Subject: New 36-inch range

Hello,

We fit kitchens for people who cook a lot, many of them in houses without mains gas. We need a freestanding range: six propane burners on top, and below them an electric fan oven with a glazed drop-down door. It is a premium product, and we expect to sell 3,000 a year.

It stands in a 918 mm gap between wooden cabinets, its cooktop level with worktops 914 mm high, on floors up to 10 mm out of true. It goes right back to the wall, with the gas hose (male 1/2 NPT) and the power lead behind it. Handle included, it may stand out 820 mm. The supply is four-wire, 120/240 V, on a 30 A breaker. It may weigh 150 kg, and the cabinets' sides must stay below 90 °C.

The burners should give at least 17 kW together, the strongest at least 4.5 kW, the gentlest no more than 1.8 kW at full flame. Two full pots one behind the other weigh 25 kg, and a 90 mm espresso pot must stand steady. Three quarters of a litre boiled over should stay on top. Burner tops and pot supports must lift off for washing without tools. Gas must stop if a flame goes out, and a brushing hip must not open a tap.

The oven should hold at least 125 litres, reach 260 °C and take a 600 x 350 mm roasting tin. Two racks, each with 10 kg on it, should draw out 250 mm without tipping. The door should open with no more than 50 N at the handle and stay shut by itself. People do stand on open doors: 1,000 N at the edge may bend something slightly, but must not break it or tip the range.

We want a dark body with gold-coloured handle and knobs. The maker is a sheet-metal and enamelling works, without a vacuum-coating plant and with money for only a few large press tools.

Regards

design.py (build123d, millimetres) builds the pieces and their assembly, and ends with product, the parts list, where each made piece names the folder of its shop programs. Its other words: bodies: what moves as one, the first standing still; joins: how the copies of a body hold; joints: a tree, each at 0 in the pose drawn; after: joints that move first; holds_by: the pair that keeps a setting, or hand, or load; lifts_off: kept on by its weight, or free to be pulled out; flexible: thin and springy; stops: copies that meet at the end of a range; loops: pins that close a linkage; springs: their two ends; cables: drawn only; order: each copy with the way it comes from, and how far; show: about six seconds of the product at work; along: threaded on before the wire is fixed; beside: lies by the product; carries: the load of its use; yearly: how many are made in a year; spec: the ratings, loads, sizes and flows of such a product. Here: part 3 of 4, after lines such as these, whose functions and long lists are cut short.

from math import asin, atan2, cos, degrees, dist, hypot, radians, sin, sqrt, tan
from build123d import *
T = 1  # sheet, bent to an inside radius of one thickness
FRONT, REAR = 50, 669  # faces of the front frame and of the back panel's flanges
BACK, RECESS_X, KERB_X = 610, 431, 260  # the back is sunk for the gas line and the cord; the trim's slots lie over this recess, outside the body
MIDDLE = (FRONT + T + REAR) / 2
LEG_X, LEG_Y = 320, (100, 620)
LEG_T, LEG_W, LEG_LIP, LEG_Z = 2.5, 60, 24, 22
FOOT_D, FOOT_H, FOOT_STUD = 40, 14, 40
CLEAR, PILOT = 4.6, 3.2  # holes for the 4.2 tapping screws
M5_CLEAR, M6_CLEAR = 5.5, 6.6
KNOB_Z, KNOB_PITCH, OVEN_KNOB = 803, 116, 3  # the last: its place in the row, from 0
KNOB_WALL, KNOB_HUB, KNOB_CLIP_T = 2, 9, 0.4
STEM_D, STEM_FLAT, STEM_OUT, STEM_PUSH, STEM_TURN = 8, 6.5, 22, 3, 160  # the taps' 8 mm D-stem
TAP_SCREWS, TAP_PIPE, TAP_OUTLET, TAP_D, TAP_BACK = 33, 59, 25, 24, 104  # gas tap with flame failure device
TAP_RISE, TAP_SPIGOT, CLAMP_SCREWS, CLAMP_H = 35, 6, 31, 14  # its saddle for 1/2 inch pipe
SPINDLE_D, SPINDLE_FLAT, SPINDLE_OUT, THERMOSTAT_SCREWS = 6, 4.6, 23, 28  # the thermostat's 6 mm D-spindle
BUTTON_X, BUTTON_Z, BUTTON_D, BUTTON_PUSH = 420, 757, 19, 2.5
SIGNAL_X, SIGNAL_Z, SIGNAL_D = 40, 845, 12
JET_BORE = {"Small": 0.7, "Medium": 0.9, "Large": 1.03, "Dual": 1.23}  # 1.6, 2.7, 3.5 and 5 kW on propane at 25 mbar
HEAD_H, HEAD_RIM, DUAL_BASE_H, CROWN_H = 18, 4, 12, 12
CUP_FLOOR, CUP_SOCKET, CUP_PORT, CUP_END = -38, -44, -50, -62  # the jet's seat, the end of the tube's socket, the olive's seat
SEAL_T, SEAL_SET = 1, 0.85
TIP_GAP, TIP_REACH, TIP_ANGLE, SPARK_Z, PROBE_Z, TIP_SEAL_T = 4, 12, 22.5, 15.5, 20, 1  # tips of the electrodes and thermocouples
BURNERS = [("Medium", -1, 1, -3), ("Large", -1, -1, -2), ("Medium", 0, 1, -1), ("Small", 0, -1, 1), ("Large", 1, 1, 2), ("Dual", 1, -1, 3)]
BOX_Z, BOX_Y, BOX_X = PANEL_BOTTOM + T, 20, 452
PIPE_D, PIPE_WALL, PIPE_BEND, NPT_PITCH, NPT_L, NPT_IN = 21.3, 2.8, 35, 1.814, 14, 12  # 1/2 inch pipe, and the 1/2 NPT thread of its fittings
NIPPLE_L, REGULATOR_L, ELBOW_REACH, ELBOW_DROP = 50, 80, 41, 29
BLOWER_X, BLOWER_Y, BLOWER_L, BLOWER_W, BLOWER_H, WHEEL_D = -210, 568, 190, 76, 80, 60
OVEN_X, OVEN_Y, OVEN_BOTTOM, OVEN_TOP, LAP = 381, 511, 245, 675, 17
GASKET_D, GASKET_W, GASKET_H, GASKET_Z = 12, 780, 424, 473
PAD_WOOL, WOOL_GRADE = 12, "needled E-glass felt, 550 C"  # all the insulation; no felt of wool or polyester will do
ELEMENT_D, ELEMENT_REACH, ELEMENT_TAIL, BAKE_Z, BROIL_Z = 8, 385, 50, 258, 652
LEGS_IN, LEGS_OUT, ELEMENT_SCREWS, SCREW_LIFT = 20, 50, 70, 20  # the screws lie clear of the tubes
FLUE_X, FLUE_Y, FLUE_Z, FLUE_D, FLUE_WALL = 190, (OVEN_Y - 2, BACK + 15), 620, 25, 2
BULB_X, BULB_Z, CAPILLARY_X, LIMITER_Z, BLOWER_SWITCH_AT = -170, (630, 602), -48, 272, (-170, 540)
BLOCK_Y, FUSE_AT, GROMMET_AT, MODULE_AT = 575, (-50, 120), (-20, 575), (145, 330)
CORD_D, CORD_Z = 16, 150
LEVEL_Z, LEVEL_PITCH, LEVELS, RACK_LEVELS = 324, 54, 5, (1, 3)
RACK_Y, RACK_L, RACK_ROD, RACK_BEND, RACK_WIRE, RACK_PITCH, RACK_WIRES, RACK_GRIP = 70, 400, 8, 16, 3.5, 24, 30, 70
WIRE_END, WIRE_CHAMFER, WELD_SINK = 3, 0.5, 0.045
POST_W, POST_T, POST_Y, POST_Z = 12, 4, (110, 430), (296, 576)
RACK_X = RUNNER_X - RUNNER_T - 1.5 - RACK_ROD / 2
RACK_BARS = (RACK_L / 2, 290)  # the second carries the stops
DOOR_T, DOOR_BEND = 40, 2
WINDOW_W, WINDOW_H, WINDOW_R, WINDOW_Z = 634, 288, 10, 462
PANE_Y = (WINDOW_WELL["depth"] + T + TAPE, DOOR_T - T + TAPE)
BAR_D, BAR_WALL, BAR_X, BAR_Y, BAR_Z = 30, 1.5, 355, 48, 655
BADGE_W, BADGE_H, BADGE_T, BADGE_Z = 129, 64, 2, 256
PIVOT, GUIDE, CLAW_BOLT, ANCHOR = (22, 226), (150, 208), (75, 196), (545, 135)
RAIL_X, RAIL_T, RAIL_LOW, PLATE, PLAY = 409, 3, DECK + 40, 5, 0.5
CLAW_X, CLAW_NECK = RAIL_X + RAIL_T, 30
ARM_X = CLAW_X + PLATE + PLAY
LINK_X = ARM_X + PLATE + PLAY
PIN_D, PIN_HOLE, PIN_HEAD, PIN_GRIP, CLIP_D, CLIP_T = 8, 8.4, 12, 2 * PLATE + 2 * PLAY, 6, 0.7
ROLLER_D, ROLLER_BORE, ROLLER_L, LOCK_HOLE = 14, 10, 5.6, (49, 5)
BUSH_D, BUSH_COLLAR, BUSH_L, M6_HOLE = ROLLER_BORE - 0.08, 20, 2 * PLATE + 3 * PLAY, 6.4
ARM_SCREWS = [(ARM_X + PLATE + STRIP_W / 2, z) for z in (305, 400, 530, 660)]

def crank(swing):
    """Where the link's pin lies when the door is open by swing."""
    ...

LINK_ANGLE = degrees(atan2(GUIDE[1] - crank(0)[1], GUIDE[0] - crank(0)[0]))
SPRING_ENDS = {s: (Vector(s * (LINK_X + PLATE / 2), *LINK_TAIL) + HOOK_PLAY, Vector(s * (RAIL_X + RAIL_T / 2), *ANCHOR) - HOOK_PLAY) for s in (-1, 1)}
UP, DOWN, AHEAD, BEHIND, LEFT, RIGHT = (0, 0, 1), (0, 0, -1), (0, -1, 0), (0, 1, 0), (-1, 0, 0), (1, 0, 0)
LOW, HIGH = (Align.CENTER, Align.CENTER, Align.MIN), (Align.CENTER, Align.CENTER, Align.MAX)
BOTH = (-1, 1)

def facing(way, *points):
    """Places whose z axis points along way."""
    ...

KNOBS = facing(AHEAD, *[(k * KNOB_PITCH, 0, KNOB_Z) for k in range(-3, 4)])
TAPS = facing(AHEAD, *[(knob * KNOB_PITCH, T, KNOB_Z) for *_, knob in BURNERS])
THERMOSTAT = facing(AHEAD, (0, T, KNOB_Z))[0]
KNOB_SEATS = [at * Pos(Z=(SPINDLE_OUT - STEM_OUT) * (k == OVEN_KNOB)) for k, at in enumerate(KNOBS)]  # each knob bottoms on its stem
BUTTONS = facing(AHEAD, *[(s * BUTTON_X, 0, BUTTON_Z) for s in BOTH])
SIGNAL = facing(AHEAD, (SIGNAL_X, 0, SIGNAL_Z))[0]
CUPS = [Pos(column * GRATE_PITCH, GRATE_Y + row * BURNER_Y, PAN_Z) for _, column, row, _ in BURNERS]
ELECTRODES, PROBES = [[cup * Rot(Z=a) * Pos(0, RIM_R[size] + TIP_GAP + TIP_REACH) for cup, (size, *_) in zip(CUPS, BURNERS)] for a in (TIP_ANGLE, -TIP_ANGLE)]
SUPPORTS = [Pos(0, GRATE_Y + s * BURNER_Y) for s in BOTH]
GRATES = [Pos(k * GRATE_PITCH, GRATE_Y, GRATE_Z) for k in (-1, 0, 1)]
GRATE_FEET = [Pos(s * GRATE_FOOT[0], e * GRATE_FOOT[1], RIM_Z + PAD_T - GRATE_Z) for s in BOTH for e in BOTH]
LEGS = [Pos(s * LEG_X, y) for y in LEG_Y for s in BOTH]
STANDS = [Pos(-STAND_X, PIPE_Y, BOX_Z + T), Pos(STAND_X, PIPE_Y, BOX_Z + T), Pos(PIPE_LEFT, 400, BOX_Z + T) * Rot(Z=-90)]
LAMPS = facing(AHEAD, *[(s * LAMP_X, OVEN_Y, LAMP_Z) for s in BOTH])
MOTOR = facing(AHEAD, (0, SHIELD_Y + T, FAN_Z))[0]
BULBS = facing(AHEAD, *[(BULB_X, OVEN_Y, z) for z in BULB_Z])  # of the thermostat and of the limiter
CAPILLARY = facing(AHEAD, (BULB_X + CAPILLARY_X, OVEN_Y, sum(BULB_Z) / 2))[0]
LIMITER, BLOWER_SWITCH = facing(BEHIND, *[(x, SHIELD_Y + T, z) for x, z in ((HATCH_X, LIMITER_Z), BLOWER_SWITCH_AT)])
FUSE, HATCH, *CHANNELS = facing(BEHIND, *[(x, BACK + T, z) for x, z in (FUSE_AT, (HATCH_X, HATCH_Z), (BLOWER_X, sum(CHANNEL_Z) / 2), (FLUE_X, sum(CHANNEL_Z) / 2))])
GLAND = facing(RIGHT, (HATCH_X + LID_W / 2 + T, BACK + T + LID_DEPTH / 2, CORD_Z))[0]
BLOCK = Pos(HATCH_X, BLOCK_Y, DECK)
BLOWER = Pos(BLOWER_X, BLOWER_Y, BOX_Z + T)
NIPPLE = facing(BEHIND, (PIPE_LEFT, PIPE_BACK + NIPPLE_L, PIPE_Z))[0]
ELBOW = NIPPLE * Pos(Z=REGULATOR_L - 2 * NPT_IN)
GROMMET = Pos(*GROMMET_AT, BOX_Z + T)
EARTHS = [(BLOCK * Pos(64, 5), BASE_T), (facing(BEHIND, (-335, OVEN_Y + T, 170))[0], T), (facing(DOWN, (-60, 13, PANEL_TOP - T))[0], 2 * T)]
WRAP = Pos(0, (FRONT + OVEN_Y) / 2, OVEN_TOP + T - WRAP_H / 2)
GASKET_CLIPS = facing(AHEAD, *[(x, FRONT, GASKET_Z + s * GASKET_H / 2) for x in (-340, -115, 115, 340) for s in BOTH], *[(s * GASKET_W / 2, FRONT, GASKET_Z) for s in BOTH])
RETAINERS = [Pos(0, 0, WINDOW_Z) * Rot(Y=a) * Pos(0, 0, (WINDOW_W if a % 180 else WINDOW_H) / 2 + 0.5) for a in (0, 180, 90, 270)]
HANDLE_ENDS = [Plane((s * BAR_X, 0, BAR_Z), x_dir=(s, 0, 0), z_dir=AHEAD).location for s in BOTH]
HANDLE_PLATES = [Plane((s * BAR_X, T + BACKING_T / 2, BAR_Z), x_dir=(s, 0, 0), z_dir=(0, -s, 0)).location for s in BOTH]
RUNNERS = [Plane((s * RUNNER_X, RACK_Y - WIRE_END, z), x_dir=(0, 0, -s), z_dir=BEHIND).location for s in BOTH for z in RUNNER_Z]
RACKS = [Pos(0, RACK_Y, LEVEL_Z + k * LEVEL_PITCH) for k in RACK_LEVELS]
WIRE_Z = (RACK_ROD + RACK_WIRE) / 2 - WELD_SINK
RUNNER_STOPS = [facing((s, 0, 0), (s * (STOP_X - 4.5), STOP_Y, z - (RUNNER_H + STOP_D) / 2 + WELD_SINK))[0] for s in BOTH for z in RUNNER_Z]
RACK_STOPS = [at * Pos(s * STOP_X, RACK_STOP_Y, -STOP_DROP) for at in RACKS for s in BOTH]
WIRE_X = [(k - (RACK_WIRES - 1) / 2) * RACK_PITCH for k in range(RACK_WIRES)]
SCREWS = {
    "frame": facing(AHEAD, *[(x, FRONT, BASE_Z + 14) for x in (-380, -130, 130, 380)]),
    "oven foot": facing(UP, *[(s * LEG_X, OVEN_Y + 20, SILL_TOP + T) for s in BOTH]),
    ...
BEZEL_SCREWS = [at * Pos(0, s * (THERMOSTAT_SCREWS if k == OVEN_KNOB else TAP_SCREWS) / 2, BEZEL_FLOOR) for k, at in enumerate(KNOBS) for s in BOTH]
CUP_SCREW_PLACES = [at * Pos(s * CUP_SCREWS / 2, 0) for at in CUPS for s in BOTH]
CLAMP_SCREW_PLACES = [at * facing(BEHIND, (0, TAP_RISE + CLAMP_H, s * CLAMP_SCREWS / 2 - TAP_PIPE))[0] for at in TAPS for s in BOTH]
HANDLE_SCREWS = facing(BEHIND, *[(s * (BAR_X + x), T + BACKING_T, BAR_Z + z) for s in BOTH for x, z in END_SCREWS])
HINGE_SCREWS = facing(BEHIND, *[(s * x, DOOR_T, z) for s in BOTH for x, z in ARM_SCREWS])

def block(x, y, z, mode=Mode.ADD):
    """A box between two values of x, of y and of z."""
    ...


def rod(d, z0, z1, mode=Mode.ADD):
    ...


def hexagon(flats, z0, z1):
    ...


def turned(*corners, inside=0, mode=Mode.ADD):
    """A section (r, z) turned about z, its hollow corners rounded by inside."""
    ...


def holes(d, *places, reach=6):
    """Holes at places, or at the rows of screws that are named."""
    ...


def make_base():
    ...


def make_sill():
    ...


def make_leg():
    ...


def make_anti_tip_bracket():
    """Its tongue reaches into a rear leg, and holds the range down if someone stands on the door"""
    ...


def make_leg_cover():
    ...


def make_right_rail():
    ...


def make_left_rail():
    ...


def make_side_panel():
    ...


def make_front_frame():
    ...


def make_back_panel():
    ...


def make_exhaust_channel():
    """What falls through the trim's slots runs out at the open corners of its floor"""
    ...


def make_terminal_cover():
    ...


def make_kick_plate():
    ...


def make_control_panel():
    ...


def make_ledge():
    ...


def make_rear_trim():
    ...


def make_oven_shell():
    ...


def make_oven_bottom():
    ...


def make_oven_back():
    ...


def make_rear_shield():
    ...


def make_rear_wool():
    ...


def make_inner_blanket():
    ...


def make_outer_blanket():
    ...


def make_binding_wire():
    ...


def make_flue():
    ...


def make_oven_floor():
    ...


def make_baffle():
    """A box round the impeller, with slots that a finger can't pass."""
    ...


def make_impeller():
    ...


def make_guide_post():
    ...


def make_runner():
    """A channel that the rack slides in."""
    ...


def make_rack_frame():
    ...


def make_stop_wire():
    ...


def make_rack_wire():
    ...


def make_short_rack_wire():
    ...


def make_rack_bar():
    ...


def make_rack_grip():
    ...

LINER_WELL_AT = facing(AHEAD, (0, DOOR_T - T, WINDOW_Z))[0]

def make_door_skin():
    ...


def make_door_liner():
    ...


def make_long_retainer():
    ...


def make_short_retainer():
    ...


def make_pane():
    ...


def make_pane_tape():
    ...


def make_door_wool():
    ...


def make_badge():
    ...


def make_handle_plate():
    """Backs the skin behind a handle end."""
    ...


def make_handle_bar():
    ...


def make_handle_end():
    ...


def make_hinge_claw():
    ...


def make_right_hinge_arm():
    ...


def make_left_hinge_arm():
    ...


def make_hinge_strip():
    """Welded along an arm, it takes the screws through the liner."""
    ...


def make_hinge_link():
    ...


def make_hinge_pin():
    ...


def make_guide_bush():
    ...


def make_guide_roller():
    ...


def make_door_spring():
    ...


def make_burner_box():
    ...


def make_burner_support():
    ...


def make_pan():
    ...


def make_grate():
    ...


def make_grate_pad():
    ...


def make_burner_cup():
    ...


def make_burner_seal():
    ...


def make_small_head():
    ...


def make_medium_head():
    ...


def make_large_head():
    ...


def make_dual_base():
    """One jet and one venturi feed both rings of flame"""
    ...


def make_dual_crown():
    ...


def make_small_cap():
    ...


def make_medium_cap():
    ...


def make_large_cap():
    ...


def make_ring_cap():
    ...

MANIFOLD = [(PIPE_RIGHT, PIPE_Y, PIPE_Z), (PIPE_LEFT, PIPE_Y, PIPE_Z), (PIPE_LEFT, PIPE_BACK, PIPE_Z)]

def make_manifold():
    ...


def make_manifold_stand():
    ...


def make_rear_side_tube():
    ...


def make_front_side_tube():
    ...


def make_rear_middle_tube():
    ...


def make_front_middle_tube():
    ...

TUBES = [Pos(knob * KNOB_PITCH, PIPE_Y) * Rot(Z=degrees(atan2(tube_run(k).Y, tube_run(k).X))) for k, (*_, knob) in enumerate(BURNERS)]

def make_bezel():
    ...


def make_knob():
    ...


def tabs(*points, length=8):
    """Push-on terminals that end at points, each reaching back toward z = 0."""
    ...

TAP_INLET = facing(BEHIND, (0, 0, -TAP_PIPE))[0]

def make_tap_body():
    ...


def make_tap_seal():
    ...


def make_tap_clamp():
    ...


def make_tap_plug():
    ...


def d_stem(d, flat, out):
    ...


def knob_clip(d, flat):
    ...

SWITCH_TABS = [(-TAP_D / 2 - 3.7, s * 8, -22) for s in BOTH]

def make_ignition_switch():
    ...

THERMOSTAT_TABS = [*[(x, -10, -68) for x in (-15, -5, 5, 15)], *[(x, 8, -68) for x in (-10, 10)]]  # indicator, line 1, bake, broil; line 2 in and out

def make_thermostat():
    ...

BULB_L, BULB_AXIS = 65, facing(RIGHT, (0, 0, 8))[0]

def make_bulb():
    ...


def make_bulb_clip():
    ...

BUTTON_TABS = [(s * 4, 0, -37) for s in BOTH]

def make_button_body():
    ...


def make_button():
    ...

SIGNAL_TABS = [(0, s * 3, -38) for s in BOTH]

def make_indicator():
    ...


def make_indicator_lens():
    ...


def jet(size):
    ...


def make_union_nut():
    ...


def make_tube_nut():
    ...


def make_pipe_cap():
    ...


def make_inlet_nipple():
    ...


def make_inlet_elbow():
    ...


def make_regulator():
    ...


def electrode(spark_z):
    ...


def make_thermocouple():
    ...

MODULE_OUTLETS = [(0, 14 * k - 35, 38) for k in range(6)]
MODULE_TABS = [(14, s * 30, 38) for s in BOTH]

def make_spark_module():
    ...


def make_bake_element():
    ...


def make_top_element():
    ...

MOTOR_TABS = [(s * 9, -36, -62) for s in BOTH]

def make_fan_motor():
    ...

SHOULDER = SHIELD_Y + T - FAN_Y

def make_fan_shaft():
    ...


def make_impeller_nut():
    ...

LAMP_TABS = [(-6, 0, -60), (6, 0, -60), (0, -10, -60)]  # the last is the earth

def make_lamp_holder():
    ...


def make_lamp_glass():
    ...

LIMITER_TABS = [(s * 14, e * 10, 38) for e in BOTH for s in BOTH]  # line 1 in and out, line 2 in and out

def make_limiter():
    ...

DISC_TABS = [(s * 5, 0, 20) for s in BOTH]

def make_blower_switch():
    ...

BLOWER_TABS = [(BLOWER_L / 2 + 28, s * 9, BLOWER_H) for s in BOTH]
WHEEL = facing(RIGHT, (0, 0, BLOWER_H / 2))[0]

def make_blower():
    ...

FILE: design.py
def make_blower_wheel():
    z = BLOWER_L / 2 - 5
    with BuildPart() as wheel:
        rod(6, -BLOWER_L / 2, BLOWER_L / 2 + 39.8)
        for end in (-z, z - T):
            rod(WHEEL_D, end, end + T)
        with PolarLocations(WHEEL_D / 2 - 5, 12):
            Box(8, 0.6, 2 * z, rotation=(0, 0, 25))
    return wheel.part


BLOCK_TABS = [(x, 0, 26) for x in (-20, 0, 20)]  # line 1, neutral, line 2

def make_terminal_block():
    with BuildPart() as terminals:
        block((-48, 48), (-10, 10), (0, 3))
        block((-32, 32), (-15, 15), (0, 18))
        for x in (-30, -10, 10, 30):
            block((x - 1, x + 1), (-15, 15), (18, 32))
        tabs(*BLOCK_TABS)
        holes(CLEAR, Pos(-40, 0), Pos(40, 0))
    return terminals.part


def make_cord_grip():
    with BuildPart() as grip:
        rod(25, -9, 0)
        hexagon(30, 0, 19)
        rod(29, 19, 30)
        rod(CORD_D, -9, 30, Mode.SUBTRACT)
    return grip.part


FUSE_TABS = [(0, s * 3, -38) for s in BOTH]


def make_fuse_holder():
    with BuildPart() as holder:
        turned((0, -30), (5.5, -30), (5.5, -10), (6, -10), (6, 0), (7.5, 0), (7.5, 3), (6, 3), (6, 10), (0, 10))
        tabs(*FUSE_TABS)
    return holder.part


def grommet(hole, bore, d, lip):
    with BuildPart() as ring:
        rod(d, -T - lip, lip)
        rod(d, -T, 0, Mode.SUBTRACT)
        rod(hole, -T, 0)
        rod(bore, -T - lip, lip, Mode.SUBTRACT)
    return ring.part


def make_door_gasket():
    with BuildPart() as gasket:
        with BuildSketch(Plane.XZ.offset(GASKET_D / 2 - FRONT), mode=Mode.PRIVATE) as ring:
            with Locations((0, GASKET_Z)):
                RectangleRounded(GASKET_W, GASKET_H, 26)
        with BuildSketch(Plane.YZ):
            with Locations((FRONT - GASKET_D / 2, GASKET_Z + GASKET_H / 2)):
                Circle(GASKET_D / 2)
        sweep(path=ring.sketch.wire())
        with Locations(*GASKET_CLIPS):
            rod(2.8, -T, 2)
            with Locations((0, 0, -T)):
                Cone(1, 2.2, 3, align=HIGH)
    return gasket.part


def make_foot():
    with BuildPart() as foot:
        turned((0, 0), (FOOT_D / 2, 0), (FOOT_D / 2, 5), (10, 7), (0, 7))
        hexagon(17, 7, FOOT_H)
        rod(10, FOOT_H, FOOT_H + FOOT_STUD)
    return foot.part

def pan_screw(d, length, head, high, tip=0.5):
    with BuildPart() as screw:
        rod(head, 0, high)
        fillet(screw.edges().group_by(Axis.Z)[-1], high / 2)
        turned((0, 0), (d / 2, 0), (d / 2, tip - length), (d / 2 - min(tip, 1.7), -length), (0, -length))
        for x, y in ((0.25, 0.06), (0.06, 0.25)):
            block((-x * head, x * head), (-y * head, y * head), (high / 2, high), Mode.SUBTRACT)
    return screw.part


def cap_screw(length):
    with BuildPart() as screw:
        rod(10, 0, 6)
        rod(6, -length, 0)
        with BuildSketch(Plane.XY.offset(6)):
            RegularPolygon(2.5, 6, major_radius=False)
        extrude(amount=-3.3, mode=Mode.SUBTRACT)
    return screw.part


def make_earth_bolt():
    with BuildPart() as bolt:
        hexagon(8, 0, 3.5)
        rod(5, -12, 0)
    return bolt.part


def nut(d, flats, high):
    with BuildPart() as part:
        hexagon(flats, 0, high)
        rod(d, 0, high, Mode.SUBTRACT)
    return part.part


def washer(bore, d, high):
    with BuildPart() as part:
        rod(d, 0, high)
        rod(bore, 0, high, Mode.SUBTRACT)
    return part.part


def make_clip():
    with BuildPart() as clip:
        add(washer(CLIP_D, 12, CLIP_T))
        block((0, 7), (-2.6, 2.6), (0, CLIP_T), Mode.SUBTRACT)
    return clip.part


def across(s, x, at):
    """A place on the hinge of side s, with z pointing outward."""
    return facing((s, 0, 0), (s * x, *at))[0]


def of_size(places, size):
    return [at for at, burner in zip(places, BURNERS) if burner[0] == size]


PIVOT_PINS = [across(s, ARM_X + PLATE + PLAY / 2, PIVOT) for s in BOTH]

LINK_PINS = [across(s, LINK_X + PLATE + PLAY / 2, crank(0)) for s in BOTH]
DUAL = CUPS[5] * Pos(Z=DUAL_BASE_H)

if __name__ == "__main__":
    side, leg, cover, foot, m10 = make_side_panel(), make_leg(), make_leg_cover(), make_foot(), nut(10, 16, 8)
    post, runner, rack_frame, rack_bar, rack_grip = make_guide_post(), make_runner(), make_rack_frame(), make_rack_bar(), make_rack_grip()
    rack_wire, short_wire, holder, lamp_glass = make_rack_wire(), make_short_rack_wire(), make_lamp_holder(), make_lamp_glass()
    pane, tape, long_retainer, short_retainer, handle_end = make_pane(), make_pane_tape(), make_long_retainer(), make_short_retainer(), make_handle_end()
    claw, link, pin, clip, bush, spring = make_hinge_claw(), make_hinge_link(), make_hinge_pin(), make_clip(), make_guide_bush(), make_door_spring()
    grate, pad, cup, seal, spark, stand = make_grate(), make_grate_pad(), make_burner_cup(), make_burner_seal(), electrode(SPARK_Z), make_manifold_stand()
    medium_head, large_head, small_cap, medium_cap, large_cap = make_medium_head(), make_large_head(), make_small_cap(), make_medium_cap(), make_large_cap()
    tap, plug, stem, switch, union_nut, tube_nut = make_tap_body(), make_tap_plug(), d_stem(STEM_D, STEM_FLAT, STEM_OUT), make_ignition_switch(), make_union_nut(), make_tube_nut()
    rear_tube, front_tube, bezel, knob, button_body, button = make_rear_side_tube(), make_front_side_tube(), make_bezel(), make_knob(), make_button_body(), make_button()
    tapping, m4, stop, probe, tap_seal, tap_clamp = pan_screw(4.2, 9.5, 8, 3.5, 3.4), pan_screw(4, 10, 8, 3.1), make_stop_wire(), make_thermocouple(), make_tap_seal(), make_tap_clamp()
    jets = {size: jet(size) for size in JET_BORE}
    assembly = Compound(children=[
        Location() * make_base(),  # Base-1
        *[Pos(s * LEG_X, 0) * make_sill() for s in BOTH],  # Sill
        *[at * leg for at in LEGS],  # Leg
        *[at * Pos(Z=LEG_Z + LEG_T) * m10 for at in LEGS],  # Weld nut
        *[at * Pos(Z=FOOT_H) * m10 for at in LEGS],  # Lock nut
        *[at * foot for at in LEGS],  # Foot
        *[at * cover for at in LEGS[:2]],  # Leg cover
        LEGS[2] * make_anti_tip_bracket(),  # Anti-tip bracket-1
        Location() * make_left_rail(),  # Left rail-1
        Location() * make_right_rail(),  # Right rail-1
        *[across(s, RAIL_X - 5, at) * nut(6, 10, 5) for s in BOTH for at in (GUIDE, CLAW_BOLT)],  # Rail nut
        Pos(0, 2 * MIDDLE) * Rot(Z=180) * side,  # Side panel-1
        Location() * side,  # Side panel-2
        Location() * make_front_frame(),  # Front frame-1
        Location() * make_back_panel(),  # Back panel-1
        HATCH * make_terminal_cover(),  # Terminal cover-1
        *[at * make_exhaust_channel() for at in CHANNELS],  # Exhaust channel
        Location() * make_kick_plate(),  # Kick plate-1
        Location() * make_control_panel(),  # Control panel-1
        Location() * make_ledge(),  # Ledge-1
        Location() * make_rear_trim(),  # Rear trim-1
        Location() * make_oven_shell(),  # Oven shell-1
        Location() * make_oven_bottom(),  # Oven bottom-1
        Location() * make_oven_back(),  # Oven back-1
        facing(BEHIND, (FLUE_X, 0, FLUE_Z))[0] * make_flue(),  # Flue-1
        *[WRAP * Rot(Y=a) * make_inner_blanket() for a in (-90, 90)],  # Inner blanket
        *[WRAP * Rot(Y=a) * make_outer_blanket() for a in (0, 180)],  # Outer blanket
        *[WRAP * Pos(Y=s * 90) * make_binding_wire() for s in BOTH],  # Binding wire
        *[Pos(Y=y) * make_rear_wool() for y in (-PAD_WOOL, 0)],  # Rear wool
        Location() * make_rear_shield(),  # Rear shield-1
        Location() * make_oven_floor(),  # Oven floor-1
        Location() * make_baffle(),  # Baffle-1
        Location() * make_door_gasket(),  # Door gasket-1
        Pos(0, OVEN_Y, BAKE_Z) * make_bake_element(),  # Bake element-1
        Pos(0, OVEN_Y, BROIL_Z) * make_top_element(),  # Top element-1
        MOTOR * make_fan_motor(),  # Fan motor-1
        MOTOR * make_fan_shaft(),  # Fan shaft-1
        MOTOR * Pos(Z=SHOULDER) * make_impeller(),  # Impeller-1
        MOTOR * Pos(Z=SHOULDER + T) * make_impeller_nut(),  # Impeller nut-1
        *[at * holder for at in LAMPS],  # Oven lamp
        *[at * lamp_glass for at in LAMPS],  # Lamp glass
        BULBS[0] * make_bulb(),  # Thermostat bulb-1
        BULBS[1] * make_bulb(),  # Limiter bulb-1
        *[at * make_bulb_clip() for at in BULBS],  # Bulb clip
        CAPILLARY * grommet(8, 3, 11, 1.5),  # Capillary grommet-1
        LIMITER * make_limiter(),  # Thermal limiter-1
        BLOWER_SWITCH * make_blower_switch(),  # Blower switch-1
        BLOCK * make_terminal_block(),  # Terminal block-1
        *[at * Pos(Z=-grip) * Rot(X=180) * make_earth_bolt() for at, grip in EARTHS],  # Earth bolt
        *[at * washer(5.3, 10, 0.6) for at, _ in EARTHS],  # Earth washer
        *[at * Pos(Z=0.6) * nut(5, 8, 4.7) for at, _ in EARTHS],  # Earth nut
        FUSE * make_fuse_holder(),  # Fuse holder-1
        FUSE * Pos(Z=-T - 3) * nut(12, 15, 3),  # Fuse holder nut-1
        GLAND * make_cord_grip(),  # Cord grip-1
        GLAND * Pos(Z=-T - 6) * nut(25, 32, 6),  # Cord grip nut-1
        *[Plane((s * OVEN_X, y, POST_Z[0]), x_dir=(0, -s, 0), z_dir=(-s, 0, 0)).location * post for s in BOTH for y in POST_Y],  # Guide post
        *[at * runner for at in RUNNERS],  # Runner
        *[at * stop for at in RUNNER_STOPS + RACK_STOPS],  # Stop wire
        *[at * rack_frame for at in RACKS],  # Rack frame
        *[at * facing(RIGHT, (RACK_ROD / 2 - RACK_X, y, 0))[0] * rack_bar for at in RACKS for y in RACK_BARS],  # Rack bar
        *[at * facing(RIGHT, (-2.5 * RACK_PITCH - 3, RACK_GRIP, 0))[0] * rack_grip for at in RACKS],  # Rack grip
        *[at * facing(AHEAD, (x, RACK_L + WIRE_END, WIRE_Z))[0] * rack_wire for at in RACKS for x in WIRE_X if abs(x) > 2 * RACK_PITCH],  # Rack wire
        *[at * facing(AHEAD, (x, RACK_L + WIRE_END, WIRE_Z))[0] * short_wire for at in RACKS for x in WIRE_X if abs(x) < 2 * RACK_PITCH],  # Short rack wire
        Location() * make_door_skin(),  # Door skin-1
        Location() * make_door_liner(),  # Door liner-1
        *[facing(AHEAD, (0, y, WINDOW_Z))[0] * pane for y in PANE_Y],  # Pane
        *[facing(AHEAD, (0, y, WINDOW_Z))[0] * tape for y in PANE_Y],  # Pane tape
        *[at * long_retainer for at in RETAINERS[:2]],  # Long retainer
        *[at * short_retainer for at in RETAINERS[2:]],  # Short retainer
        LINER_WELL_AT * make_door_wool(),  # Door wool-1
        facing(AHEAD, (0, 0, BADGE_Z))[0] * make_badge(),  # Badge-1
        facing(RIGHT, (0, -BAR_Y, BAR_Z))[0] * make_handle_bar(),  # Handle bar-1
        *[at * handle_end for at in HANDLE_ENDS],  # Handle end
        *[at * make_handle_plate() for at in HANDLE_PLATES],  # Handle plate
        *[at * pan_screw(6, 12, 12, 4.6) for at in HANDLE_SCREWS],  # Handle screw
        *[at * pan_screw(5, 6, 9.5, 3.7) for at in HINGE_SCREWS],  # Hinge screw
        *[across(1, s * (CLAW_X + PLATE / 2) - PLATE / 2, (0, 0)) * claw for s in BOTH],  # Hinge claw
        Location() * make_left_hinge_arm(),  # Left hinge arm-1
        Location() * make_right_hinge_arm(),  # Right hinge arm-1
        *[Pos(s * ARM_SCREWS[0][0], DOOR_T - T) * make_hinge_strip() for s in BOTH],  # Hinge strip
        *[across(1, s * (LINK_X + PLATE / 2), crank(0)) * Rot(Z=LINK_ANGLE) * link for s in BOTH],  # Hinge link
        *[at * pin for at in PIVOT_PINS + LINK_PINS],  # Hinge pin
        *[at * Pos(Z=-PIN_GRIP - 0.75) * clip for at in PIVOT_PINS + LINK_PINS],  # Pin clip
        *[across(s, CLAW_X + PLATE, GUIDE) * bush for s in BOTH],  # Guide bush
        *[across(s, LINK_X + (PLATE - ROLLER_L) / 2, GUIDE) * make_guide_roller() for s in BOTH],  # Guide roller
        *[across(s, CLAW_X + PLATE + BUSH_L, GUIDE) * washer(M6_CLEAR, 22, 2) for s in BOTH],  # Guide washer
        *[across(s, CLAW_X + PLATE + BUSH_L + 2, GUIDE) * cap_screw(30) for s in BOTH],  # Guide bolt
        *[across(s, CLAW_X + PLATE, CLAW_BOLT) * cap_screw(16) for s in BOTH],  # Claw bolt
        *[Plane(a, x_dir=(b - a).cross(Vector(UP)), z_dir=b - a).location * spring for a, b in SPRING_ENDS.values()],  # Door spring
        Location() * make_burner_box(),  # Burner box-1
        GROMMET * grommet(30, 24, 37, 2.2),  # Grommet-1
        Pos(*MODULE_AT, BOX_Z + T) * make_spark_module(),  # Spark module-1
        BLOWER * make_blower(),  # Blower-1
        BLOWER * WHEEL * make_blower_wheel(),  # Blower wheel-1
        *[at * make_burner_support() for at in SUPPORTS],  # Burner support
        Location() * make_manifold(),  # Manifold-1
        *[at * stand for at in STANDS],  # Manifold stand
        facing(RIGHT, MANIFOLD[0])[0] * make_pipe_cap(),  # Pipe cap-1
        NIPPLE * make_inlet_nipple(),  # Inlet nipple-1
        NIPPLE * make_regulator(),  # Regulator-1
        ELBOW * make_inlet_elbow(),  # Inlet elbow-1
        *[at * tap for at in TAPS],  # Gas tap
        *[at * plug for at in TAPS],  # Tap plug
        *[at * stem for at in TAPS],  # Tap stem
        *[at * switch for at in TAPS],  # Ignition switch
        *[at * tap_seal for at in TAPS],  # Tap seal
        *[at * tap_clamp for at in TAPS],  # Tap clamp
        *[at * pan_screw(4, 25, 8, 3.1) for at in CLAMP_SCREW_PLACES],  # Clamp screw
        *[at * rear_tube for at in (TUBES[0], TUBES[4])],  # Rear side tube
        *[at * front_tube for at in (TUBES[1], TUBES[5])],  # Front side tube
        TUBES[2] * make_rear_middle_tube(),  # Rear middle tube-1
        TUBES[3] * make_front_middle_tube(),  # Front middle tube-1
        *[at * TAP_INLET * Pos(Z=-TAP_OUTLET) * union_nut for at in TAPS],  # Union nut
        *[at * Pos(Z=CUP_PORT) * tube_nut for at in CUPS],  # Tube nut
        *[at * cup for at in CUPS],  # Burner cup
        *[at * Pos(Z=-T - SEAL_SET) * seal for at in CUPS],  # Burner seal
        *[at * Pos(Z=CUP_FLOOR) * jets["Small"] for at in of_size(CUPS, "Small")],  # Small jet
        *[at * Pos(Z=CUP_FLOOR) * jets["Medium"] for at in of_size(CUPS, "Medium")],  # Medium jet
        *[at * Pos(Z=CUP_FLOOR) * jets["Large"] for at in of_size(CUPS, "Large")],  # Large jet
        *[at * Pos(Z=CUP_FLOOR) * jets["Dual"] for at in of_size(CUPS, "Dual")],  # Dual jet
        Location() * make_pan(),  # Pan-1
        *[at * m4 for at in CUP_SCREW_PLACES],  # Cup screw
        *[at * spark for at in ELECTRODES[:5]],  # Electrode
        ELECTRODES[5] * electrode(DUAL_BASE_H + CROWN_H - 3),  # Dual electrode-1
        *[at * washer(6, 10, TIP_SEAL_T) for at in ELECTRODES + PROBES],  # Tip seal
        *[at * Pos(Z=-T - 3) * nut(6, 10, 3) for at in ELECTRODES],  # Electrode nut
        *[at * probe for at in PROBES],  # Thermocouple
        *[at * Pos(Z=-T - 3) * nut(6, 10, 3) for at in PROBES],  # Thermocouple nut

        *[at * make_small_head() for at in of_size(CUPS, "Small")],  # Small head
        *[at * medium_head for at in of_size(CUPS, "Medium")],  # Medium head
        *[at * large_head for at in of_size(CUPS, "Large")],  # Large head
        CUPS[5] * make_dual_base(),  # Dual base-1
        DUAL * make_dual_crown(),  # Dual crown-1
        *[at * small_cap for at in (CUPS[3] * Pos(Z=HEAD_H), DUAL * Pos(Z=CROWN_H))],  # Small cap
        *[at * Pos(Z=HEAD_H) * medium_cap for at in of_size(CUPS, "Medium")],  # Medium cap
        *[at * Pos(Z=HEAD_H) * large_cap for at in of_size(CUPS, "Large")],  # Large cap
        DUAL * Pos(Z=CROWN_H) * make_ring_cap(),  # Ring cap-1
        *[at * grate for at in GRATES],  # Grate
        *[at * under * pad for at in GRATES for under in GRATE_FEET],  # Grate pad
        THERMOSTAT * make_thermostat(),  # Thermostat-1
        THERMOSTAT * d_stem(SPINDLE_D, SPINDLE_FLAT, SPINDLE_OUT),  # Thermostat stem-1

        *[at * bezel for at in KNOBS],  # Bezel
        *[at * pan_screw(4, 8, 8, 3.1) for at in BEZEL_SCREWS],  # Bezel screw
        *[at * knob for at in KNOB_SEATS],  # Knob
        *[at * Pos(Z=KNOB_HUB) * knob_clip(STEM_D, STEM_FLAT) for k, at in enumerate(KNOB_SEATS) if k != OVEN_KNOB],  # Knob clip
        KNOB_SEATS[OVEN_KNOB] * Pos(Z=KNOB_HUB) * knob_clip(SPINDLE_D, SPINDLE_FLAT),  # Oven knob clip-1
        *[at * button_body for at in BUTTONS],  # Push switch
        *[at * button for at in BUTTONS],  # Button
        *[at * Pos(Z=-T - 3) * nut(BUTTON_D, 22, 3) for at in BUTTONS],  # Switch nut
        SIGNAL * make_indicator(),  # Indicator-1
        SIGNAL * make_indicator_lens(),  # Indicator lens-1
        SIGNAL * Pos(Z=-T - 2.5) * nut(SIGNAL_D, 15, 2.5),  # Indicator nut-1
        *[at * tapping for row in SCREWS.values() for at in row],  # Screw
    ])


# ---- Wiring
def ends(place, points):
    return [tuple((place * Pos(*p)).position) for p in points]


def wire(d, colour, *points):
    """A lead that runs straight from point to point."""
    points = [Vector(p) for p in points]
    through = []
    for k, (a, b) in enumerate(zip(points, points[1:])):
        way, room = (b - a).normalized(), min(6, (b - a).length / 3)
        through += [["frame", list(p), list(way)] for p in (a + way * room * (k > 0), b - way * room * (k < len(points) - 2))]
    return {"d": d, "finish": f"{colour} silicone", "through": through}


def to_rear(tab, k, y=90):
    """From a terminal behind the control panel along the floor of the burner box, and down through place k of fourteen in the grommet."""
    z, lane, hole = BOX_Z + 7, GROMMET_AT[0] + 4 * k - 26, (GROMMET * Rot(Z=193 + 360 / 14 * k) * Pos(8.5, 0)).position
    return [tab, (tab[0], y, tab[2]), (tab[0], y, z), (lane, y, z), (lane, GROMMET_AT[1] - 40, z), (hole.X, hole.Y, z + 10), (hole.X, hole.Y, OVEN_TOP + 15)]


def onto(tab, y=BACK - 12):
    """The way from behind onto a terminal that points backward."""
    return [(tab[0], y, tab[2]), tab]


def down_to(tab):
    """The way onto a terminal that points upward."""
    return [(tab[0] + 12, tab[1], 190), (tab[0], tab[1], 150), tab]


def under_taps(tab, y):
    return [tab, (tab[0], y, tab[2]), (tab[0], y, KNOB_Z - 33)]


LINE_1, NEUTRAL, LINE_2 = ends(BLOCK, BLOCK_TABS)
EARTH, OVEN_EARTH, PANEL_EARTH = [ends(at, [(0, 0, 12 - grip)])[0] for at, grip in EARTHS]
FUSE_IN, FUSE_OUT = ends(FUSE, FUSE_TABS)
FUSED = [(FUSE_OUT[0], 563, 190), *onto(FUSE_OUT, 563)]
T_SIGNAL, T_LINE_1, T_BAKE, T_BROIL, T_LINE_2, T_RETURN = ends(THERMOSTAT, THERMOSTAT_TABS)
BAKE, BROIL, TOP_BAKE = [[(s * x, OVEN_Y + ELEMENT_TAIL, z) for s in BOTH] for x, z in ((LEGS_IN, BAKE_Z), (LEGS_IN, BROIL_Z), (LEGS_OUT, BROIL_Z))]
CUT_OUT, FAN, PILOT_LIGHT = ends(LIMITER, LIMITER_TABS), ends(MOTOR, MOTOR_TABS), ends(SIGNAL, SIGNAL_TABS)
FAN_SWITCH, LIGHT_SWITCH = [ends(at, BUTTON_TABS) for at in BUTTONS]
LIGHTS, IGNITERS = [ends(at, LAMP_TABS) for at in LAMPS], [ends(at, SWITCH_TABS) for at in TAPS]
MODULE_IN, MODULE_OUT = [ends(Pos(*MODULE_AT, BOX_Z + T), points) for points in (MODULE_TABS, MODULE_OUTLETS)]
WARM, COOLER = ends(BLOWER_SWITCH, DISC_TABS), ends(BLOWER, BLOWER_TABS)
CORD = ends(GLAND, [(0, 0, 150), (0, 0, -20)])
BULB_ENDS = [ends(at, [(-BULB_L / 2, 0, 8), (CAPILLARY_X + 6, 0, 8)]) + ends(CAPILLARY, [(0, s * 0.75, 8), (0, s * 0.75, -70)]) for at, s in zip(BULBS, (1, -1))]
CABLES = [
    # Four-wire cord from a 30 A breaker: 240 V between the lines for the elements, 120 V to neutral for fan, blower, lamps and spark module
    {**wire(CORD_D, "black", *CORD), "finish": "black rubber"},  # its plug and the lugs on all leads are left out
    *[wire(4, colour, *CORD, (tab[0], CORD[1][1] - 10, CORD_Z), (*tab[:2], CORD_Z), tab) for colour, tab in (("black", LINE_1), ("white", NEUTRAL), ("red", LINE_2), ("green", EARTH))],
    wire(3.5, "green", *down_to(EARTH)[::-1], *onto(OVEN_EARTH, 560)),
    wire(3.5, "green", PANEL_EARTH, *to_rear((*PANEL_EARTH[:2], 812), 0), *down_to(EARTH)),
    *[wire(2, "green", *onto(lamp[2], 590)[::-1], *down_to(EARTH)) for lamp in LIGHTS],
    # The limiter and the oven knob each break both lines
    wire(3.5, "black", *down_to(LINE_1)[::-1], *onto(CUT_OUT[0], 586)),
    wire(3.5, "black", *to_rear(T_LINE_1, 6, 96), *onto(CUT_OUT[1], 586)),
    wire(3.5, "red", *down_to(LINE_2)[::-1], *onto(CUT_OUT[2], 586)),
    wire(3.5, "red", *to_rear(T_LINE_2, 5, 114), *onto(CUT_OUT[3], 586)),
    wire(3.5, "yellow", *to_rear(T_BAKE, 7, 102), *onto(TOP_BAKE[0], 586)),
    wire(3.5, "yellow", *onto(TOP_BAKE[0])[::-1], *onto(BAKE[0])),
    wire(3.5, "blue", *to_rear(T_BROIL, 8, 108), *onto(BROIL[0], 580)),
    wire(3.5, "red", *to_rear(T_RETURN, 9, 120), *onto(BROIL[1], 580)),
    *[wire(3.5, "red", *onto(a, y)[::-1], *onto(b, y)) for a, b, y in ((BROIL[1], TOP_BAKE[1], 586), (TOP_BAKE[1], BAKE[1], BACK - 12))],
    wire(3.5, "yellow", *onto(PILOT_LIGHT[0], 42)[::-1], (SIGNAL_X, 42, 815), (SIGNAL_X, 84, 815), *onto(T_SIGNAL, 84)),
    wire(3.5, "red", *onto(PILOT_LIGHT[1], 42)[::-1], (SIGNAL_X + 12, 42, 840), (SIGNAL_X + 12, 42, 811), (SIGNAL_X + 12, 78, 811), *onto(T_RETURN, 78)),
    wire(3.5, "black", *down_to(LINE_1)[::-1], *onto(FUSE_IN, 556)),  # the thin leads all lie behind the fuse
    wire(2, "black", *to_rear(FAN_SWITCH[0], 1, 156), *FUSED),
    wire(2, "brown", *to_rear(FAN_SWITCH[1], 2, 150), *onto(FAN[0], BACK - 6)),
    wire(2, "black", *to_rear(LIGHT_SWITCH[1], 11, 156), *FUSED),
    wire(2, "orange", *to_rear(LIGHT_SWITCH[0], 10, 150), *onto(LIGHTS[0][1], 590)),
    wire(2, "orange", *onto(LIGHTS[0][1], 584)[::-1], (FLUE_X, 584, FLUE_Z - 70), *onto(LIGHTS[1][0], 584)),
    *[wire(2, "white", *onto(tab, y)[::-1], *down_to(NEUTRAL)) for tab, y in ((FAN[1], BACK - 6), (LIGHTS[0][0], 590), (LIGHTS[1][1], 590))],
    # The blower runs for as long as the oven is warm
    wire(2, "black", *onto(WARM[0], 580)[::-1], *FUSED),
    wire(2, "grey", COOLER[0], (*COOLER[0][:2], 820), *to_rear((GROMMET_AT[0] - 35, COOLER[0][1], 820), 13, 520), *onto(WARM[1], 580)),
    wire(2, "white", COOLER[1], (*COOLER[1][:2], 826), (*MODULE_IN[1][:2], 826), MODULE_IN[1]),
    *[wire(2, colour, *under_taps(a[k], y), *under_taps(b[k], y)[::-1]) for k, colour, y in ((0, "black", 30), (1, "blue", 36)) for a, b in zip(IGNITERS, IGNITERS[1:])],
    wire(2, "black", *to_rear(IGNITERS[2][0], 3, 126), *FUSED),
    wire(2, "blue", *onto(IGNITERS[3][1], 100)[::-1], (*MODULE_IN[0][:2], 785), MODULE_IN[0]),
    wire(2, "white", MODULE_IN[1], *to_rear((*MODULE_IN[1][:2], 778), 4, 420), *down_to(NEUTRAL)),
    *[wire(2.5, "white", out, (*out[:2], 800), (*tip[:2], 800), tip) for out, tip in zip([MODULE_OUT[k] for k in (3, 1, 5, 0, 4, 2)], [ends(at, [(0, 0, -29)])[0] for at in ELECTRODES])],
    # The capillaries of thermostat and limiter, and the thermocouples' leads; their nuts in the taps are left out
    {**wire(1.4, "", *to_rear(ends(THERMOSTAT, [(-20, 8, -60)])[0], 12, 132), *BULB_ENDS[0][::-1]), "finish": "copper"},
    {**wire(1.4, "", *ends(LIMITER, [(0, -17, 15), (0, -50, 15)]), *BULB_ENDS[1][::-1]), "finish": "copper"},
    *[{**wire(2.5, "", *ends(probe, [(0, 0, -20), (0, 0, -68)]), (probe.position.X, 170, KNOB_Z), *ends(tap, [(0, 0, -TAP_BACK - 40), (0, 0, 7 - TAP_BACK)])), "finish": "copper"} for probe, tap in zip(PROBES, TAPS)],
]


# ---- The product
def every(name, count, first=1):
    return [f"{name}-{k}" for k in range(first, first + count)]


def screws(*rows):
    order = [row for row, places in SCREWS.items() for _ in places]
    return [f"Screw-{k + 1}" for k, row in enumerate(order) if row in rows]


def put(copies, way=None, travel=None, **more):
    return {"put": [copies] if isinstance(copies, str) else copies, **({"from": list(way), "travel": travel} if way else {}), **more}


def drive(*rows, travel=14):
    """Rows of screws that all go in from one side."""
    return put(screws(*rows), tuple(SCREWS[rows[0]][0].z_axis.direction), travel)


def group(name, *steps):
    return {"group": name, "steps": list(steps)}


def thread(d, pitch, start, end, male=False):
    return {"male": male, "d": d, "pitch": pitch, "from": list(start), "to": list(end)}


def made(material, finish, *names):
    return {name: {"folder": name.lower().replace(" ", "_").replace("-", "_"), "material": material, "finish": finish} for name in names}


def bought(what, material, finish, grams, *threads):
    return {"bought": what, "material": material, "finish": finish, "grams": grams, **({"threads": list(threads)} if threads else {})}


def along_z(d, pitch, z0, z1, male=False):
    return thread(d, pitch, (0, 0, z0), (0, 0, z1), male)


def stem_screws(span, depth):
    return [thread(4, 0.7, (0, s * span / 2, 0), (0, s * span / 2, -depth)) for s in BOTH]


# BLACK, LINING and the colour of the cast iron are vitreous enamel, and the heads' is a 650 C silicone paint; all go by the word paint
DARK, GOLD, BLACK, LINING, ZINC = "#5a585a paint", "brass", "#1c1c1d paint", "#39425e paint", "zinc steel"
STAINLESS = {"material": "stainless steel 304", "finish": "stainless steel"}
TAP = "plug tap for gas with saddle and seal for 1/2 inch pipe, outlet M10x1, spindle 8, with flame failure device and ignition switch, 5 kW"
OVEN_CONTROL, COOLING = "oven thermostat 50-290 C with bake and broil selector, two poles open at off, 250 V 25 A", "cross-flow blower 120 V 25 W, wheel 60 x 180, 110 m3/h"
FAN_MOTOR, LAMP, SWITCH = "shaded-pole oven fan motor 120 V 30 W", "oven lamp 120 V 25 W, with holder and glass cover, 300 C", "panel push button 19 mm, latching, flush, 250 V 5 A"
INDICATOR, CORD_GRIP, ELECTRODE = "panel indicator lamp 12 mm, LED, 230 V AC, blue", "cable gland M25 x 1.5, cable 9 to 17 mm", "hob electrode with bent wire, bush M6x0.75, ceramic 4"
THERMOCOUPLE, FUSE_HOLDER = "gas thermocouple, bent tip, bush M6x0.75, lead 600 with nut M8x1", "panel fuse holder 5 x 20, M12 x 1, with fuse T 2 A 250 V"
SIX, HANDS = range(1, 7), (("left", LEFT), ("right", RIGHT))
HEADS = ["Medium head-1", "Large head-1", "Medium head-2", "Small head-1", "Large head-2", "Dual base-1"]
CAPS = {"Medium cap-1": HEADS[0], "Large cap-1": HEADS[1], "Medium cap-2": HEADS[2], "Small cap-1": HEADS[3], "Large cap-2": HEADS[4], "Small cap-2": "Dual crown-1", "Ring cap-1": "Dual crown-1"}
JETS = ["Medium jet-1", "Large jet-1", "Medium jet-2", "Small jet-1", "Large jet-2", "Dual jet-1"]
TUBE_NAMES = ["Rear side tube-1", "Front side tube-1", "Rear middle tube-1", "Front middle tube-1", "Rear side tube-2", "Front side tube-2"]
LONG_WIRES = [every("Rack wire", RACK_WIRES - 4, 1 + k * (RACK_WIRES - 4)) for k in (0, 1)]
SHORT_WIRES = [every("Short rack wire", 4, 1 + 4 * k) for k in (0, 1)]
ARMS = ["Left hinge arm-1", "Right hinge arm-1"]
STOPS = [every("Stop wire", 2, 2 * LEVELS + 1 + 2 * k) for k in (0, 1)]  # those on the racks
BARS = [every("Rack bar", 2, 1 + 2 * k) for k in (0, 1)]
CLIPS = [*every("Knob clip", 3), "Oven knob clip-1", *every("Knob clip", 3, 4)]

product = {
    "name": "36-inch dual-fuel range with six burners",
    "yearly": 3000,
    "pieces": {
        **made("stainless steel 430", DARK, "Side panel", "Kick plate", "Control panel", "Ledge", "Rear trim", "Door skin"),
        **made("stainless steel 430", GOLD, "Leg cover"),
        **made("galvanised steel DX51D", ZINC, "Base", "Sill", "Leg", "Left rail", "Right rail", "Back panel", "Terminal cover", "Exhaust channel", "Rear shield", "Burner box", "Burner support",
               "Long retainer", "Short retainer", "Handle plate"),
        **made("steel DC01", BLACK, "Front frame", "Pan", "Door liner"),
        **made("steel DC01", LINING, "Oven shell", "Oven bottom", "Oven back", "Oven floor", "Baffle"),
        **made("mild steel S235", LINING, "Flue"),
        **made("stainless steel 304", "stainless steel", "Impeller", "Guide post", "Runner", "Rack frame", "Rack bar", "Rack grip", "Rack wire", "Short rack wire", "Stop wire"),
        **made("stainless steel 304", GOLD, "Handle bar"),
        **made("brass C260", GOLD, "Badge"),
        **made("zinc", GOLD, "Bezel", "Knob", "Handle end"),
        **made("mild steel S235", ZINC, "Hinge strip", "Anti-tip bracket"),
        **made("structural steel S355", ZINC, "Left hinge arm", "Right hinge arm", "Hinge claw", "Hinge link"),
        **made("phosphor bronze", "bronze", "Guide roller"),
        **made("free-cutting steel 11SMnPb30", ZINC, "Hinge pin", "Guide bush"),
        **made("spring steel", "steel", "Door spring"),
        **made("mild steel S235", ZINC, "Manifold", "Manifold stand"),
        **made("aluminium 3003-H14", "aluminium", "Rear side tube", "Front side tube", "Rear middle tube", "Front middle tube"),
        **made("aluminium A380", "aluminium", "Burner cup"),
        **made("aluminium A380", "#3a3a3c paint", "Small head", "Medium head", "Large head", "Dual base"),
        **made("brass CW617N", "brass", "Dual crown"),
        **made("cast iron", "#48484a paint", "Grate", "Small cap", "Medium cap", "Large cap", "Ring cap"),
        **made("felt", "#d9d2b0 felt", "Inner blanket", "Outer blanket", "Rear wool", "Door wool"),
        **made("silicone", "black rubber", "Burner seal", "Grate pad"),
        "Screw": {"bought": "TAPPING 4.2x9.5", **STAINLESS},
        "Cup screw": {"bought": "ISO7045 M4x10", **STAINLESS},
        "Bezel screw": {"bought": "ISO7045 M4x8"},
        "Clamp screw": {"bought": "ISO7045 M4x25"},
        "Handle screw": {"bought": "ISO7045 M6x12"},  # this and the next three go in with heat-proof thread locker
        "Hinge screw": {"bought": "ISO7045 M5x6"},
        "Guide bolt": {"bought": "ISO4762 M6x30"},  # class 12.9
        "Claw bolt": {"bought": "ISO4762 M6x16"},
        "Earth bolt": {"bought": "ISO4017 M5x12"},
        "Earth nut": {"bought": "ISO4032 M5"},
        "Impeller nut": bought("locking nut M6 with toothed flange, stainless", "stainless steel 304", "stainless steel", 3.4, along_z(6, 1, 0, 6)),
        "Pin clip": {"bought": "DIN6799 6"},
        "Earth washer": bought("toothed lock washer DIN 6798 A M5", "spring steel", ZINC, 0.3),
        "Knob clip": {**bought("knob spring clip for a D-shaft 8 x 6.5", "spring steel", "blackened steel", 0.9), "flexible": True},
        "Oven knob clip": bought("knob reducing insert with spring clip, 8 x 6.5 to a D-shaft 6 x 4.6", "steel", "blackened steel", 2.4),
        "Rail nut": bought("hexagon weld nut M6", "mild steel", "steel", 2.5, along_z(6, 1, 0, 5)),
        "Guide washer": bought("extra large washer ISO 7094 M6", "steel", ZINC, 5.4),
        "Weld nut": bought("hexagon weld nut M10", "mild steel", "steel", 10, along_z(10, 1.5, 0, 8)),
        "Lock nut": bought("hexagon nut M10", "steel", ZINC, 10, along_z(10, 1.5, 0, 8)),
        "Foot": bought("appliance foot M10 x 40, steel base 40, 150 kg", "steel", "black plastic", 95, along_z(10, 1.5, FOOT_H, FOOT_H + FOOT_STUD, True)),
        "Binding wire": bought("soft steel binding wire 1.2", "steel", ZINC, 23),
        "Door gasket": bought("oven door gasket, braided glass fibre 12 mm, with clips", "glass fibre felt", "#4a4a4a felt", 120),
        "Pane tape": bought("glass fibre edge tape 1.8 x 25", "glass fibre felt", "black felt", 50),
        "Pane": bought("toughened oven glass 654 x 308 x 4, tinted, heat-reflecting", "glass", "clear grey glass", 2000),
        "Bake element": bought("tubular oven element 240 V 3000 W", "stainless steel", "blackened steel", 750),
        "Top element": bought("twin tubular oven element 240 V, broil 3500 W and bake 850 W", "stainless steel", "blackened steel", 1100),
        "Fan motor": bought(FAN_MOTOR, "electrical steel", "grey steel", 650),
        "Fan shaft": bought(FAN_MOTOR, "steel", "steel", 32, along_z(6, 1, SHOULDER, SHOULDER + 9, True)),
        "Oven lamp": bought(LAMP, "ceramic", "white ceramic", 47),
        "Lamp glass": bought(LAMP, "glass", "clear glass", 28),
        "Thermostat": bought(OVEN_CONTROL, "ceramic", "white ceramic", 130, *stem_screws(THERMOSTAT_SCREWS, 5)),
        "Thermostat stem": bought(OVEN_CONTROL, "steel", ZINC, 6),
        **dict.fromkeys(("Thermostat bulb", "Limiter bulb"), bought("sensing bulb 5 x 65, on its capillary", "stainless steel", "stainless steel", 10)),  # sold as one with its switch
        "Bulb clip": bought("spring clip for a 5 mm sensing bulb", "stainless steel", "stainless steel", 4),
        "Thermal limiter": bought("capillary thermal cut-out 350 C, two poles, manual reset, 250 V 25 A", "ceramic", "white ceramic", 90),
        "Blower switch": bought("bimetal disc thermostat 50 C, closes when hot, 250 V 10 A", "ceramic", "white ceramic", 8),
        "Blower": bought(COOLING, "steel", ZINC, 950),
        "Blower wheel": bought(COOLING, "aluminium", "aluminium", 70),
        "Terminal block": bought("barrier terminal block, 3 poles, 300 V 50 A", "bakelite", "black plastic", 90),
        "Cord grip": bought(CORD_GRIP, "PA6", "black plastic", 19, along_z(25, 1.5, 0, -9, True)),
        "Cord grip nut": bought(CORD_GRIP, "PA6", "black plastic", 3, along_z(25, 1.5, 0, 6)),
        "Fuse holder": bought(FUSE_HOLDER, "PBT-GF30 V0", "black plastic", 8, along_z(12, 1, 0, -10, True)),
        "Fuse holder nut": bought(FUSE_HOLDER, "PA6", "black plastic", 0.3, along_z(12, 1, 0, 3)),
        "Grommet": bought("silicone grommet for a 30 mm hole, 30 x 24, 1 mm panel", "silicone", "black rubber", 3.6),
        "Capillary grommet": bought("slit glass fibre grommet for an 8 mm hole, 8 x 3, 1 mm panel, 550 C", "glass fibre felt", "black felt", 0.2),
        "Spark module": bought("spark module 120 V 2 W, six outlets", "PBT-GF30 V0", "blue plastic", 160),
        **dict.fromkeys(("Electrode", "Dual electrode"), bought(ELECTRODE, "alumina ceramic", "white ceramic", 6, along_z(6, 0.75, 0, -10, True))),

        "Tip seal": bought("copper sealing ring DIN 7603 A 6 x 10 x 1", "copper", "copper", 0.4),
        "Electrode nut": bought(ELECTRODE, "steel", ZINC, 1.4, along_z(6, 0.75, 0, 3)),
        "Thermocouple": bought(THERMOCOUPLE, "stainless steel", "stainless steel", 6, along_z(6, 0.75, 0, -10, True)),
        "Thermocouple nut": bought(THERMOCOUPLE, "steel", ZINC, 1.4, along_z(6, 0.75, 0, 3)),
        "Inlet nipple": bought("steel pipe nipple 1/2 NPT x 50, one end threaded, one for welding", "mild steel", "steel", 60, along_z(PIPE_D, NPT_PITCH, 0, -NPT_L, True)),  # the NPT threads go in with gas sealant
        "Regulator": bought("convertible gas regulator 1/2 NPT, 25 mbar", "aluminium", "aluminium", 210, *[along_z(PIPE_D, NPT_PITCH, z - NPT_IN, z) for z in (0, REGULATOR_L - NPT_IN)]),
        "Inlet elbow": bought("street elbow 1/2 NPT", "brass", "brass", 150, along_z(PIPE_D, NPT_PITCH, 0, NPT_L, True), thread(PIPE_D, NPT_PITCH, *[(0, ELBOW_DROP - y, ELBOW_REACH) for y in (0, NPT_L)])),
        "Pipe cap": bought("steel socket-weld cap for 1/2 inch pipe", "mild steel", "steel", 35),
        "Gas tap": bought(TAP, "aluminium", "aluminium", 170, *stem_screws(TAP_SCREWS, 4), thread(10, 1, *ends(TAP_INLET, [(0, 0, -TAP_OUTLET), (0, 0, 9 - TAP_OUTLET)]), True),
                          *[thread(4, 0.7, *ends(TAP_INLET, [(0, s * CLAMP_SCREWS / 2, TAP_RISE - z) for z in (3, 15)])) for s in BOTH]),
        "Tap seal": bought(TAP, "rubber FKM", "black rubber", 0.3),
        "Tap clamp": bought("saddle clamp for a gas tap, 1/2 inch pipe", "aluminium", "aluminium", 15),
        "Tap plug": bought(TAP, "brass", "brass", 52),

        "Tap stem": bought(TAP, "steel", ZINC, 11),
        "Ignition switch": bought(TAP, "PBT-GF30 V0", "black plastic", 3),
        "Union nut": bought("compression nut M10x1 with olive, tube 6", "brass", "brass", 8, along_z(10, 1, 0, 7)),
        "Tube nut": bought("male tube nut M10x1 with olive, tube 6", "brass", "brass", 10, along_z(10, 1, -3, -14, True)),
        **{f"{size} jet": bought(f"gas jet M6x0.75, {bore:.2f} mm", "brass", "brass", 1.6, along_z(6, 0.75, 0, -4.5, True)) for size, bore in JET_BORE.items()},
        "Push switch": bought(SWITCH, "stainless steel 304", "stainless steel", 22, along_z(BUTTON_D, 1, 0, -16, True)),
        "Button": bought(SWITCH, "stainless steel 304", "stainless steel", 3.6),
        "Switch nut": bought(SWITCH, "brass", "nickel", 4, along_z(BUTTON_D, 1, 0, 3)),
        "Indicator": bought(INDICATOR, "brass", "nickel", 15, along_z(SIGNAL_D, 1, 0, -30, True)),
        "Indicator lens": bought(INDICATOR, "PC", "#14285a plastic", 0.2),
        "Indicator nut": bought(INDICATOR, "brass", "nickel", 1.7, along_z(SIGNAL_D, 1, 0, 2.5)),
    },
